**Coping saw: product brief**

**Who and why**
- For joiners, hobby woodworkers and schools.
- It is a light hand saw with a narrow replaceable blade in a deep frame. It cuts curves in wood and plastics, including closed cuts that start from a drilled hole.

**Market**
- 100,000 a year.
- A cheap product, where every piece and every second of work counts.

**Must fit**
- Standard pin-end blades: 165 mm between pins, 3 mm wide, 0.5 mm thick, with 2 mm of blade beyond each pin.
- The pins are 1 mm across and 5 mm long.

**Size and mass**
- Overall length 350 mm at most.
- At least 130 mm clear behind the blade, over its whole toothed length.
- Mass 250 g at most.
- Grip at least 90 mm long, and 25 to 35 mm across at its thickest.

**Use**
- The blade can be set to any angle round its own length, and stays there while cutting.
- Blades are changed, and one end freed for closed cuts, by hand and without tools.
- With 10 N of feed at mid-blade, the blade bows 6 mm at most. This holds for every saw off the line.

**Loads**
- 30 N along the blade in a stroke.
- 30 N across the grip, without the grip rocking.
- Anything tightened by hand stands 3 N m.
- The frame takes no lasting set from years of being left ready for use.

**Environment**
- Workshop or shed air, sawdust and damp hands, without rust that stains the work.

**Maker**
- A hand-tool maker working in metal and wood.
- The volume pays for dedicated tools, but they must be simple.
- Assembly is by hand, with no fitting or adjusting of single saws.

**Design reasoning**

**How taut the blade must be**

A blade this narrow has little stiffness of its own, so I treat it as a string. Its bow under a feed F at mid-length is F·L/4T. For 10 N, 165 mm and 6 mm, T must be at least 10 × 165 / (4 × 6) = 69 N. Every saw must reach that without adjustment, so the nominal pull has to sit well above it.

A stroke adds up to 30 N. The blade is thinnest at the gullets, 1.8 × 0.5 mm.

**The frame is the spring**

A rigid frame with a tightening screw is the obvious layout. But 110 N stretches the blade by less than 0.1 mm (110 × 165 / (210,000 × 0.9)), a tenth of a turn of an M6 screw. The user would leave the blade slack or break it. So the frame is a springy steel U, made 17 mm wider than it stands when strung, and the tightening ends at a solid stop. The frame's shape then sets the pull, not the user.

The back runs about 150 mm from the blade, with about 171 mm between the legs at the top. Plain 7 mm rod has a second moment of 118 mm⁴. The frame's give is (2 × 150³/3 + 150² × 171) / (210,000 × 118) = 0.25 mm/N, or 4 N/mm. Over 17 mm that is 69 N, with nothing left for scatter. Rod of 8 mm would be stiff enough, but adds about 43 g and takes the saw to 258 g.

Instead I press the 7 mm rod to 8 × 5 mm, with the 8 mm in the frame's plane. The section area stays, the second moment rises to 187 mm⁴ and the rate to about 6.5 N/mm. That gives about 110 N. The flats cover the back, the corners and the upper legs, where bending is greatest. The lower legs stay round.

The back is stressed to 110 × 153 × 4 / 187 = 360 MPa. C45 steel, hardened and tempered to 30 HRC, yields at about 750 MPa.

**One grip that drives and tightens**

A fixed handle with a separate wing nut at the front would add a screw, a nut and a second thing to grip. I put the handle on the axis the blade turns about and make it the nut. It turns on a screw that passes through an eye in the rear leg. Turning it pushes that leg inward until the eye meets a shoulder on the screw. The eye is then clamped between shoulder and ferrule, which also locks the handle to the frame.

At 3 N m the clamp reaches about 3,000 / (0.2 × 6) = 2.5 kN. That is 140 MPa in an M6 core, or about 185 MPa with half the torque twisting it. M5 would reach about 310 MPa, against a yield near 340 MPa.

The screw reaches 32 mm past its shoulder. Freeing a blade takes 17 mm of spread plus 0.7 mm to lift each pin out. Nine threads are still engaged after 19 turns.

**Holding and turning the blade**

Each end of the blade sits in a round holder that turns in its eye. Detents would give only fixed angles, so friction holds the setting. Each holder has a lever reaching 23.5 mm from the axis, to turn it and to show its angle. The front lever sweeps outside its leg with over 1 mm to spare, and the rear one inside with over 5 mm.

A 0.65 mm slot stops the blade from rolling. The pin lies in a notch that leans 20 degrees, so the pull draws it in. The blade goes in with its teeth toward the handle, so it cuts on the pull, which adds to its tension.

**Zinc for shape, steel for clamping**

The holders combine a domed head, lever, nose and notch. Machining that from steel takes too much labour, so they are zinc die castings. The die parts in the lever's plane and needs no slides. The slot is too thin for a die blade and is sawn.

Zinc creeps under lasting stress above about 50 MPa, so it can't be the threaded shank at 140 MPa. The rear holder is therefore cast round the head of a cold-headed steel screw. The screw's shoulder lies flush with the casting's face, so the clamp runs steel to steel. The zinc has to carry the blade's pull and the thumb's hold, not the clamp.

**A wooden grip that doesn't carry the clamp**

The handle is ash, turned and drilled from dowel on an automatic lathe, then varnished. A thread cut in the wood would wear with every blade change, so a bought M6 × 18 knurled insert is driven into the tenon. It bears on the floor of a drawn steel ferrule, and the ferrule bears on the eye. The wood takes only the hand's own loads. The ferrule also keeps the tenon from splitting, and is dimpled into a groove in it.

**Making and buying**

The rod is bent, and its tips are pressed to 2.8 mm and pierced. The flats are pressed in dies that follow the unstrung shape, or they would press the spring out. Frame, holders, screw and ferrule are nickel plated, the zinc over copper. The blade, insert and a DIN 6799 E-clip are bought.

**Order of assembly**

1. Drive the insert into the handle, push on the ferrule and dimple it.
2. Pass the front holder through its eye from outside and fit the clip, which keeps it there when the blade is out.
3. Pass the rear holder's screw through its eye from inside and hook in the blade.
4. Screw on the handle, line up the levers and tighten.

**Check against the brief**

- **Blade fit:** met; 165 mm between pin seats, notches rounded to 0.6 mm for the 1 mm pins, and a 0.65 mm slot that also clears the 2 mm ends.
- **Length:** met; 315 mm, from the front lever to the handle's end.
- **Clear depth:** met; about 146 mm at the ends of the toothed length.
- **Mass:** met; 215 g.
- **Grip:** met; 105 mm of wood, 29.5 mm thick.
- **Blade's bow:** not yet shown for every saw; 3.8 mm nominal. With both corners 1 degree too closed, the spread falls by about 5 mm, the pull to about 76 N, and the bow is 5.4 mm. That leaves 7 N for scatter in the flats, knees and hardening. Their limits must be set and added up, and the frame made with more spread if they take more.
- **Lasting set:** met; 360 MPa, or about 470 MPa with both corners 1 degree too open.
- **Any angle:** met; both holders turn fully.
- **Staying at that angle:** to be tested. The rear holder is clamped. The front one has only friction under its head, so about 4.5 N at its lever turns it (0.2 × 110 × 4.85 / 23.5).
- **Blade change without tools:** met; 19 turns of the handle, or 24 with both corners 1 degree too open, which leaves four threads engaged. Drawing the frame in takes at most about 0.17 N m (0.2 × 143 × 6).
- **30 N along the blade:** met; the pull reaches 143 + 30 = 173 N with both corners 1 degree too open. That is about 190 MPa direct at the gullets (173 / 0.9). The pull runs 0.6 mm off the middle of what the teeth leave, which adds up to 385 MPa in bending (173 × 0.6 / 0.27). Together that is about 575 MPa, and hardened blade steel yields above 1,000 MPa. It is also about 33 MPa for a moment in the zinc at the rear notch.
- **30 N across the grip:** met once the handle is tightened to about 0.9 N m. The load gives 30 × 80 = 2.4 N m at the shoulder, which needs 600 N of clamp at its 4 mm radius, on top of the blade's pull. A handle that only just touches will rock.
- **3 N m by hand:** met; 185 MPa in the screw, 54 MPa on the ferrule's floor (2,500 / 47) and about 1 MPa in the wood round the knurl.
- **Rust:** to be tested. The clip is only blackened and has to be ordered in stainless steel; the bare blade needs oil.
- **Assembly:** by hand, with no fitting or adjusting as long as frames need no setting after hardening.
- **Cost:** not costed; quotes and assembly times are still needed.

I accept some weak spots. The pull can't be adjusted, varies from about 76 to 143 N with the corners alone, and is nominally well above what the blade needs, so screwing on the handle takes more effort. The levers are lined up by eye, and a mismatch twists the blade. The pressed flats are softer sideways than round rod. Nothing stops the handle from being unscrewed completely.

design.py (build123d, millimetres) builds the pieces and their assembly, and ends with product, the parts list, where each made piece names the folder of its shop programs. Its other words: bodies: what moves as one, the first standing still; joins: how the copies of a body hold; joints: a tree, each at 0 in the pose drawn; after: joints that move first; holds_by: the pair that keeps a setting, or hand, or load; lifted: off the floor for this move; stops: copies that meet at the end of a range; order: each copy with the way it comes from, and how far; show: about six seconds of the product at work; set: formed after fitting; comes_out: pulls right out; yearly: how many are made in a year; spec: the ratings, loads, sizes and flows of such a product; aside: pushed off its place meanwhile.

FILE: design.py
"""Coping saw. The blade runs along X, with the handle toward +X and the frame's back toward +Y."""
from build123d import *


# Blade: standard 6 1/2 in pin-end coping saw blade, 16 teeth to the inch, sold hardened and with its pins
PIN_SPACING, BLADE_W = 165, 3
BLADE_T, BLADE_END = 0.5, 2  # thickness, and length past each pin
BLADE_Y = -1.5  # its middle line, off the swivel's axis
TEETH, TOOTH_PITCH, TOOTH_H, TOOTH_ROOT = 80, 1.6, 1.2, 1.1
TOOTH_SET = 8  # degrees to alternate sides, for a kerf of 0.8
PIN_D, PIN_L, PIN_HOLE = 1, 5, 0.97
GULLET = TOOTH_PITCH - TOOTH_ROOT
ROOT_Y = TOOTH_H - BLADE_W / 2
TOOTH_X = [(i - (TEETH - 1) / 2) * TOOTH_PITCH + TOOTH_ROOT / 2 for i in range(TEETH)]  # the cutting faces

# Holders, each from the face that bears on the frame
HEAD_D, HEAD_RIM = 12, 1
FRONT_PIN, REAR_PIN = 8, 9  # to the blade's pin
NOSE_D, NOSE_END, NOSE_EDGE = 7, 4, 0.5  # the nose ends NOSE_END past the pin
LEVER_T, LEVER_EDGE, LEVER_REACH, LEVER_TIP = 3, 0.6, 23.5, 5
FRONT_LEVER_GAP, FRONT_LEVER_ROOT, FRONT_LEVER_HEEL, REAR_LEVER_ROOT = 3.2, 8.8, 7, 7
NOTCH_R, NOTCH_LEAN, NOTCH_HOOK = 0.6, 20, 0.7  # a pin is pushed back by NOTCH_HOOK to leave its notch
SLOT_W, SLOT_TOP, SLOT_R = 0.65, 0.8, 6  # sawn to take the standard blade
CLIP_D, CLIP_T, CLIP_GROOVE_D, CLIP_MOUTH = 11, 0.7, 5, 4.1  # DIN 6799 5 E-clip, which keeps the front holder in its eye
CLIP_X, CLIP_GROOVE_W = 3.1, CLIP_T + 0.1  # with room for the plating
CORE_D, CORE_FLOOR = 3, (-2.5, 0, 2.5)  # hole cored into the front head from below
DRAFT, ROOT_R = 3, 0.3
FRONT_SEAT = Location((FRONT_PIN, 0, 0))
REAR_SEAT = Location((-REAR_PIN, 0, 0), (0, 180, 0))

# Steel tension screw: its knurled head is cast into the rear holder, and its shoulder bears on the eye
SCREW_D, SCREW_PITCH, SCREW_L, SCREW_PLAIN, SCREW_CHAMFER = 6, 1, 32, 2, 0.7  # M6
SCREW_SHOULDER_D, SCREW_SHOULDER_L, SCREW_HEAD_D, SCREW_HEAD_L = 8, 1, 9.5, 1.5

# Frame, hardened and tempered, as it stands when strung
ROD_D, BEND_R, KNEE_Y, LEG_L = 7, 19, 29.5, 101.5
SPLAY, CROWN = 3, 2.5  # degrees by which the legs lean in and the back rises
SPREAD = 17  # unstrung, the eyes stand this much further apart; 6.5 N/mm, and 360 MPa in the back when strung
FLAT_Y, FLAT_STEP, FLAT_SWELL = 66, 1, 6  # where the flats begin, and the lengths in which they reach their thickness and width
FLAT_W, FLAT_T, FLAT_EDGE = 8, 5, 1.5  # pressed, so the rod's section area stays
TIP_END, TIP_Y = 7, 17
TIP_T, TIP_W, TIP_EDGE, TIP_BLEND = 0.4 * ROD_D, 1.96 * ROD_D, 1.2, 1.2 * ROD_D
FRONT_EYE_D, REAR_EYE_D = NOSE_D + 0.4, SCREW_D + 0.4
EYE_X = (PIN_SPACING + FRONT_PIN + REAR_PIN) / 2
EYES = (-EYE_X, FRONT_EYE_D), (EYE_X, REAR_EYE_D)

# Ferrule and handle, along Z from the ferrule's face
FERRULE_D, FERRULE_L, FERRULE_R = 20, 14, 1.5
FERRULE_T, FERRULE_HOLE = 0.5, 6.5
DIMPLE_Z, DIMPLE_R, DIMPLE_DEPTH, DIMPLE_ANGLE = 8.5, 1.5, 0.7, 15
HANDLE_END, SHOULDER_D = 119.5, 21.5
DOME_R, DOME_ANGLE, SWELL_R, SWELL_ANGLE = 13.5, 75, 50, 17.8
GROOVE_R, GROOVE_DEPTH, GROOVES = 1, 0.6, (29.5, 34.5, 83.5, 89.5, 95.5)
TENON_D, TENON_CHAMFER = FERRULE_D - 2 * FERRULE_T + 0.08, 1  # tight in the ferrule
BORE_D, BORE_END = 7, 34  # clears the screw
SEAT_D, SEAT_L = 10, 19  # drilled for the nut
NUT_D, NUT_H, NUT_LEAD = SEAT_D + 0.08, 18, 0.5  # M6 drive-in insert; its diamond knurl, 10.6 across, bites into the wood
DIMPLES = 2
DIMPLE_X = FERRULE_D / 2 - DIMPLE_DEPTH + DIMPLE_R

LIE_PITCH, LIE_ROLL, AXIS_HEIGHT = 1.5, 2, 9.85


def frame_line():
    """Centre line of the rod from the rear tip's blend: straight, knee, leg, corner and the whole back."""
    with BuildLine():
        stub = Line((EYE_X, TIP_Y + TIP_BLEND), (EYE_X, KNEE_Y))
        knee = JernArc(stub @ 1, stub % 1, BEND_R, SPLAY)
        leg = PolarLine(knee @ 1, LEG_L, 90 + SPLAY)
        corner = JernArc(leg @ 1, leg % 1, BEND_R, 90 - SPLAY - CROWN)
        back = TangentArc(corner @ 1, (-(corner @ 1).X, (corner @ 1).Y), tangent=corner % 1)
    return stub, knee, leg, corner, back


def make_frame(pierced=True):
    stub, knee, leg, corner, back = frame_line()
    round_end = leg.intersect(Plane.XZ.offset(-FLAT_Y))[0].center()
    step, flat_start = [round_end + (leg % 0) * length for length in (FLAT_STEP, FLAT_SWELL)]
    with BuildPart() as frame:
        # Pressed tip
        with BuildSketch(Plane.XZ.offset(-TIP_Y)) as tip:
            with Locations((EYE_X, 0)):
                RectangleRounded(TIP_T, TIP_W, TIP_EDGE)
        with BuildSketch(Plane.XZ.offset(-TIP_Y - TIP_BLEND)) as rod:
            with Locations((EYE_X, 0)):
                Circle(ROD_D / 2)
        loft()
        extrude(tip.sketch, TIP_Y + TIP_END)
        # Round lower leg, and the shoulder where it swells into the flats
        sweep(rod.sketch, Wire([stub, knee, Edge.make_line(leg @ 0, round_end)]))
        with BuildSketch(Location(round_end, (90, SPLAY, 0))):
            Circle(ROD_D / 2)
        with BuildSketch(Location(step, (90, SPLAY, 0))):
            RectangleRounded(ROD_D, FLAT_T, FLAT_EDGE)
        with BuildSketch(Location(flat_start, (90, SPLAY, 0))) as flat:
            RectangleRounded(FLAT_W, FLAT_T, FLAT_EDGE)
        loft(ruled=True)
        # Flattened upper leg, corner and back
        sweep(flat.sketch, Wire([Edge.make_line(flat_start, leg @ 1), corner, back.trim(0, 0.5)]))
        mirror(about=Plane.YZ)
        if pierced:
            for x, diameter in EYES:
                with Locations(Plane.YZ.offset(x)):
                    Cylinder(diameter / 2, ROD_D, mode=Mode.SUBTRACT)
    return frame.part


def half_ball():
    """A holder's head, behind x = 0."""
    with BuildPart() as head:
        with BuildSketch():
            with BuildLine():
                arc = CenterArc((-HEAD_RIM, 0), HEAD_D / 2, 90, 90)
                Polyline(arc @ 1, (0, 0), (0, HEAD_D / 2), arc @ 0)
            make_face()
        revolve(axis=Axis.X)
    return head.part


def nose(length):
    """A holder's round nose, from x = 0."""
    with BuildPart() as shank:
        with BuildSketch(Plane.YZ):
            Circle(NOSE_D / 2)
        extrude(amount=length)
        fillet(shank.faces().sort_by_distance((length, 0, 0))[0].edges(), NOSE_EDGE)
    return shank.part


def lever(outline):
    with BuildPart() as tab:
        extrude(outline, LEVER_T / 2, both=True)
        fillet(tab.faces().filter_by(Plane.XY).edges(), LEVER_EDGE)
    return tab.part


def notch():
    """Seat of a pin at x = 0. It leans, so that a pull toward +X draws the pin in."""
    x, y = PIN_D / 2 - NOTCH_R, BLADE_Y + NOTCH_R
    with BuildPart() as cutter:
        with BuildSketch():
            with BuildLine():
                floor = Line((x, y), (x - 2 * NOTCH_HOOK, y))
                seat = JernArc(floor @ 0, (1, 0), NOTCH_R, -90 - NOTCH_LEAN)
                heel = JernArc(floor @ 1, (-1, 0), NOTCH_R, 90 - NOTCH_LEAN)
                mouth = (seat % 1) * NOSE_D / 2
                Polyline(seat @ 1, seat @ 1 + mouth, heel @ 1 + mouth, heel @ 1)
            make_face()
        extrude(amount=HEAD_D / 2, dir=(0, 0, 1), taper=-DRAFT)
        mirror(about=Plane.XY)
    return cutter.part


def core_pin():
    """Reaches up from below to its origin, and takes the bulk out of a casting."""
    with BuildPart() as pin:
        with BuildSketch():
            Circle(CORE_D / 2)
        extrude(amount=-HEAD_D, taper=-DRAFT)
        fillet(pin.edges().sort_by(Axis.Z)[-1], NOSE_EDGE)
    return pin.part


def front_casting():
    inner, heel = -FRONT_LEVER_GAP, ROOT_R - HEAD_D / 2
    with BuildSketch() as outline:
        Polygon((-HEAD_RIM, heel), (-HEAD_RIM, 0), (inner, 0), (inner, LEVER_REACH), (inner - LEVER_TIP, LEVER_REACH),
                (inner - FRONT_LEVER_ROOT, heel), align=None)
        fillet(outline.vertices().sort_by(Axis.X)[0], FRONT_LEVER_HEEL)
        fillet(outline.vertices().group_by(Axis.Y)[-1], LEVER_TIP / 2)
    with BuildPart() as holder:
        add([half_ball(), nose(FRONT_PIN + NOSE_END)])
        fillet(holder.edges().filter_by(GeomType.CIRCLE).sort_by_distance((0, 0, 0))[0], ROOT_R)
        add(lever(outline.sketch))
        add([FRONT_SEAT * notch(), Location(CORE_FLOOR) * core_pin()], mode=Mode.SUBTRACT)
        with BuildSketch(Plane.YZ.offset(CLIP_X)):
            Circle(NOSE_D)
            Circle(CLIP_GROOVE_D / 2, mode=Mode.SUBTRACT)
        extrude(amount=CLIP_GROOVE_W, mode=Mode.SUBTRACT)
    return holder.part


def rear_casting():
    end = -REAR_PIN - NOSE_END
    outer, root = end + NOSE_EDGE, LEVER_T / 2
    with BuildSketch() as outline:
        Polygon((outer, root), (outer + REAR_LEVER_ROOT, root), (outer + LEVER_TIP, LEVER_REACH), (outer, LEVER_REACH), align=None)
        fillet(outline.vertices().group_by(Axis.Y)[-1], LEVER_TIP / 2)
    with BuildPart() as holder:
        add([half_ball(), nose(end), lever(outline.sketch)])
        add([REAR_SEAT * notch(), make_tension_screw()], mode=Mode.SUBTRACT)
    return holder.part


def slotted(casting, seat):
    with BuildPart() as holder:
        add(casting)
        with BuildSketch(seat):
            SlotCenterPoint((NOSE_END, SLOT_TOP - SLOT_R), (0, SLOT_TOP - SLOT_R), 2 * SLOT_R)
        extrude(amount=SLOT_W / 2, both=True, mode=Mode.SUBTRACT)
    return holder.part


def make_front_holder():
    return slotted(front_casting(), FRONT_SEAT)


def make_rear_holder():
    return slotted(rear_casting(), REAR_SEAT)


def make_tension_screw():
    head, top = -SCREW_SHOULDER_L, -SCREW_SHOULDER_L - SCREW_HEAD_L
    with BuildPart() as screw:
        with BuildSketch() as section:
            Polygon((top, 0), (SCREW_L, 0), (SCREW_L, SCREW_D / 2), (0, SCREW_D / 2), (0, SCREW_SHOULDER_D / 2), (head, SCREW_SHOULDER_D / 2),
                    (head, SCREW_HEAD_D / 2), (top, SCREW_HEAD_D / 2), align=None)
            chamfer(section.vertices().sort_by_distance((SCREW_L, SCREW_D / 2))[0], SCREW_CHAMFER)
            fillet([section.vertices().sort_by_distance((0, SCREW_D / 2))[0], *section.vertices().group_by(Axis.Y)[-1]], ROOT_R)
        revolve(axis=Axis.X)
    return screw.part


def make_clip():
    with BuildPart() as clip:
        with BuildSketch():
            Circle(CLIP_D / 2)
            Circle(CLIP_GROOVE_D / 2, mode=Mode.SUBTRACT)
            Rectangle(CLIP_D, CLIP_MOUTH, align=(Align.MIN, Align.CENTER), mode=Mode.SUBTRACT)
        extrude(amount=CLIP_T)
    return clip.part


def make_blade():
    with BuildPart() as blade:
        with BuildSketch():
            Rectangle(PIN_SPACING + 2 * BLADE_END, BLADE_W)
            with Locations((0, ROOT_Y)):
                Rectangle(TEETH * TOOTH_PITCH + GULLET, BLADE_W, align=(Align.CENTER, Align.MAX), mode=Mode.SUBTRACT)
            with GridLocations(PIN_SPACING, 0, 2, 1):
                Circle(PIN_HOLE / 2, mode=Mode.SUBTRACT)
        extrude(amount=BLADE_T / 2, both=True)
        # The teeth face the handle and cut on the pull
        for first, side in enumerate((1, -1)):
            with BuildSketch(Location((0, ROOT_Y, -BLADE_T / 2), (side * TOOTH_SET, 0, 0))):
                with Locations([(x, 0) for x in TOOTH_X[first::2]]):
                    Polygon((0, 0), (-TOOTH_ROOT, 0), (0, -TOOTH_H), align=None)
            extrude(amount=BLADE_T, dir=(0, 0, 1))
    return blade.part


def make_blade_pin():
    with BuildPart() as pin:
        Cylinder(PIN_D / 2, PIN_L)
    return pin.part


def grip_line():
    """Outline of the grip as (radius, z): dome, swell and taper."""
    with BuildLine():
        dome = JernArc((0, HANDLE_END), (1, 0), DOME_R, -DOME_ANGLE)
        swell = JernArc(dome @ 1, dome % 1, SWELL_R, -SWELL_ANGLE)
        taper = Line(swell @ 1, (SHOULDER_D / 2, FERRULE_L))
    return dome, swell, taper


def groove_floors():
    """(radius, z) of the floor of each ring groove."""
    grip = Wire(grip_line())
    return [(grip.intersect(Axis((0, z, 0), (1, 0, 0)))[0].X - GROOVE_DEPTH, z) for z in GROOVES]


def make_handle():
    with BuildPart() as handle:
        with BuildSketch(Plane.XZ) as section:
            with BuildLine():
                add(grip_line())
                Polyline((SHOULDER_D / 2, FERRULE_L), (TENON_D / 2, FERRULE_L), (TENON_D / 2, FERRULE_T), (BORE_D / 2, FERRULE_T),
                         (BORE_D / 2, BORE_END), (0, BORE_END), (0, HANDLE_END))
            make_face()
            chamfer(section.vertices().group_by(Axis.Y)[0].sort_by(Axis.X)[-1], TENON_CHAMFER)
            with Locations(groove_floors()):
                Circle(GROOVE_R, align=(Align.MIN, Align.CENTER), mode=Mode.SUBTRACT)
            with Locations((DIMPLE_X, DIMPLE_Z)):  # groove that the ferrule is dimpled into
                Circle(DIMPLE_R + FERRULE_T, mode=Mode.SUBTRACT)
        revolve(axis=Axis.Z)
        with BuildSketch(Plane.XY.offset(FERRULE_T)):
            Circle(SEAT_D / 2)
        extrude(amount=SEAT_L, mode=Mode.SUBTRACT)
    return handle.part


def cup(inset, top):
    """The ferrule's outside as a solid, or, inset by its wall, the room in it."""
    with BuildPart() as solid:
        with BuildSketch(Plane.XY.offset(inset)):
            Circle(FERRULE_D / 2 - inset)
        extrude(amount=top - inset)
        fillet(solid.edges().sort_by(Axis.Z)[0], FERRULE_R - inset)
    return solid.part


def make_ferrule(dimpled=True):
    with BuildPart() as ferrule:
        add(cup(0, FERRULE_L))
        add(cup(FERRULE_T, FERRULE_L), mode=Mode.SUBTRACT)
        Hole(FERRULE_HOLE / 2)
        if dimpled:
            with Locations((0, 0, DIMPLE_Z)), PolarLocations(DIMPLE_X, DIMPLES):
                Sphere(DIMPLE_R + FERRULE_T)
                Sphere(DIMPLE_R, mode=Mode.SUBTRACT)
            add(cup(0, FERRULE_L), mode=Mode.INTERSECT)
    return ferrule.part


def make_nut():
    with BuildPart() as nut:
        with BuildSketch():
            Circle(NUT_D / 2)
        extrude(amount=NUT_H)
        chamfer(nut.edges().sort_by(Axis.Z)[-1], NUT_LEAD)
        Hole(SCREW_D / 2)
    return nut.part


LIE = Location((0, 0, AXIS_HEIGHT), (-LIE_ROLL, -LIE_PITCH, 0))
FRONT_X, REAR_X = -EYE_X - TIP_T / 2, EYE_X - TIP_T / 2  # where the holders bear
BLADE = LIE * Location((FRONT_X + FRONT_PIN + PIN_SPACING / 2, BLADE_Y, 0))
HANDLE = LIE * Location((REAR_X + TIP_T, 0, 0), (0, 90, 180 - DIMPLE_ANGLE))


def at(x, y=0, z=0):
    return list((LIE * Location((x, y, z))).position)


def way(x, y=0, z=0):
    return list(Vector(at(x, y, z)) - LIE.position)


if __name__ == "__main__":
    assembly = Compound(children=[
        LIE * make_frame(),  # Frame-1
        LIE * Location((FRONT_X, 0, 0)) * make_front_holder(),  # Front holder-1
        LIE * Location((FRONT_X + CLIP_X, 0, 0), (0, 90, 0)) * make_clip(),  # Clip-1
        LIE * Location((REAR_X, 0, 0)) * make_rear_holder(),  # Rear holder-1
        LIE * Location((REAR_X, 0, 0)) * make_tension_screw(),  # Tension screw-1
        BLADE * make_blade(),  # Blade-1
        *[BLADE * place * make_blade_pin() for place in GridLocations(PIN_SPACING, 0, 2, 1)],  # Blade pin
        HANDLE * make_handle(),  # Handle-1
        HANDLE * make_ferrule(),  # Ferrule-1
        HANDLE * Location((0, 0, FERRULE_T)) * make_nut(),  # Nut-1
    ])

TURN = 360
TENSION, STROKE = 110, 30  # newtons on the blade, from the frame and from a stroke
GRIP_X, LOCK_TORQUE = 80, 3  # where the hand leans on the grip, and the newton metres with which it locks the swivel
PINNED_BLADE = {"bought": "pin-end coping saw blade 165 mm (6 1/2 in), 16 tpi, hardened and tempered",
                "material": "spring steel", "finish": "#666b6d steel"}
product = {
    "name": "Coping saw",
    "yearly": 100000,
    "pieces": {
        "Frame": {"folder": "frame", "material": "steel C45", "finish": "nickel"},
        # The holders' zinc is the die-casting alloy ZnAl4Cu1
        "Front holder": {"folder": "front_holder", "material": "zinc", "finish": "nickel"},
        "Rear holder": {"folder": "rear_holder", "material": "zinc", "finish": "nickel"},
        "Tension screw": {"folder": "tension_screw", "material": "cold-heading steel C10C", "finish": "nickel", "threads": [
            {"male": True, "d": SCREW_D, "pitch": SCREW_PITCH, "from": [SCREW_PLAIN, 0, 0], "to": [SCREW_L, 0, 0]}]},
        "Clip": {"bought": "DIN6799 5", "finish": "blackened steel"},
        "Blade": PINNED_BLADE,
        "Blade pin": PINNED_BLADE,
        "Handle": {"folder": "handle", "material": "ash", "finish": "#eba04e ash"},  # under amber varnish
        "Ferrule": {"folder": "ferrule", "material": "steel DC01", "finish": "nickel", "set": True},
        "Nut": {"bought": "knurled drive-in threaded insert for wood M6 x 18", "material": "steel", "finish": "zinc steel", "grams": 8, "threads": [
            {"male": False, "d": SCREW_D, "pitch": SCREW_PITCH, "from": [0, 0, 0], "to": [0, 0, NUT_H]}]},
    },
    "bodies": {
        "frame": ["Frame-1"],
        "blade": ["Front holder-1", "Clip-1", "Rear holder-1", "Tension screw-1", "Blade-1", "Blade pin-1", "Blade pin-2"],
        "handle": ["Handle-1", "Ferrule-1", "Nut-1"],
    },
    "joins": [["Blade pin-1", "Blade-1", "press"], ["Blade pin-2", "Blade-1", "press"], ["Rear holder-1", "Tension screw-1", "overmould"],
              ["Nut-1", "Handle-1", "press"], ["Ferrule-1", "Handle-1", "press"], ["Ferrule-1", "Handle-1", "stake"]],
    "joints": [
        # The handle's nut clamps the rear eye between the screw's shoulder and the ferrule; the blade's pull holds the front holder
        {"name": "swivel", "type": "hinge", "on": "frame", "moves": "blade", "at": at(REAR_X), "axis": way(1),
         "after": {"tension": TURN}, "holds_by": ["Tension screw-1", "Frame-1"], "lifted": True},
        {"name": "tension", "type": "screw", "on": "blade", "moves": "handle", "at": at(REAR_X), "axis": way(1),
         "pitch": SCREW_PITCH, "range": [0, TURN * (SCREW_L - TIP_T - FERRULE_T) / SCREW_PITCH], "comes_out": True, "lifted": True},
    ],
    # The ferrule bears on the rear eye all the way, and the travel ends when that eye meets the screw's shoulder
    "stops": [{"joint": "tension", "at": 0, "between": ["Ferrule-1", "Frame-1"]}],
    "order": [
        # The rear holder is cast round the screw's head
        {"group": "rear holder", "steps": [{"put": ["Tension screw-1"]}, {"put": ["Rear holder-1"], "from": way(-1), "travel": 5}]},
        {"group": "handle", "steps": [{"put": ["Handle-1"]}, {"put": ["Nut-1"], "from": way(-1), "travel": 20},
                                      {"put": ["Ferrule-1"], "from": way(-1), "travel": 18}]},
        {"put": ["Frame-1"]},
        {"put": ["Front holder-1"], "from": way(-1), "travel": 15},
        {"put": ["Clip-1"], "from": way(0, 0, 1), "travel": 10},
        {"put": ["@rear holder"], "from": way(-1), "travel": 36},
        # The unstrung frame is SPREAD wider, so the rear holder slides in that much further to take the blade
        {"put": ["Blade-1", "Blade pin-1", "Blade pin-2"], "path": [way(-NOTCH_HOOK), way(0, -12)],
         "aside": {"Rear holder-1": way(-2 * NOTCH_HOOK), "Tension screw-1": way(-2 * NOTCH_HOOK)}},
        {"put": ["@handle"], "from": way(1), "travel": 33},  # screwed on, which draws the frame in
    ],
    "show": [
        {"move": {"tension": 2 * TURN}, "seconds": 1},
        {"move": {"swivel": 180}, "seconds": 1.2},
        {"move": {"swivel": 90}, "seconds": 0.6},
        {"move": {"tension": 0}, "seconds": 1},
        {"move": {"tension": TURN}, "seconds": 0.7},
        {"move": {"swivel": 0}, "seconds": 0.8},
        {"move": {"tension": 0}, "seconds": 0.7},
    ],
    "spec": {"size": [315, None, 30], "grams": 215, "loads": [
        {"on": "Blade-1", "newtons": TENSION + STROKE, "way": way(-1), "at": at(FRONT_X + FRONT_PIN, BLADE_Y)},
        {"on": "Handle-1", "newtons": STROKE, "way": way(0, -1), "at": at(REAR_X + GRIP_X)},
        {"joint": "tension", "newton_metres": LOCK_TORQUE}]},
}
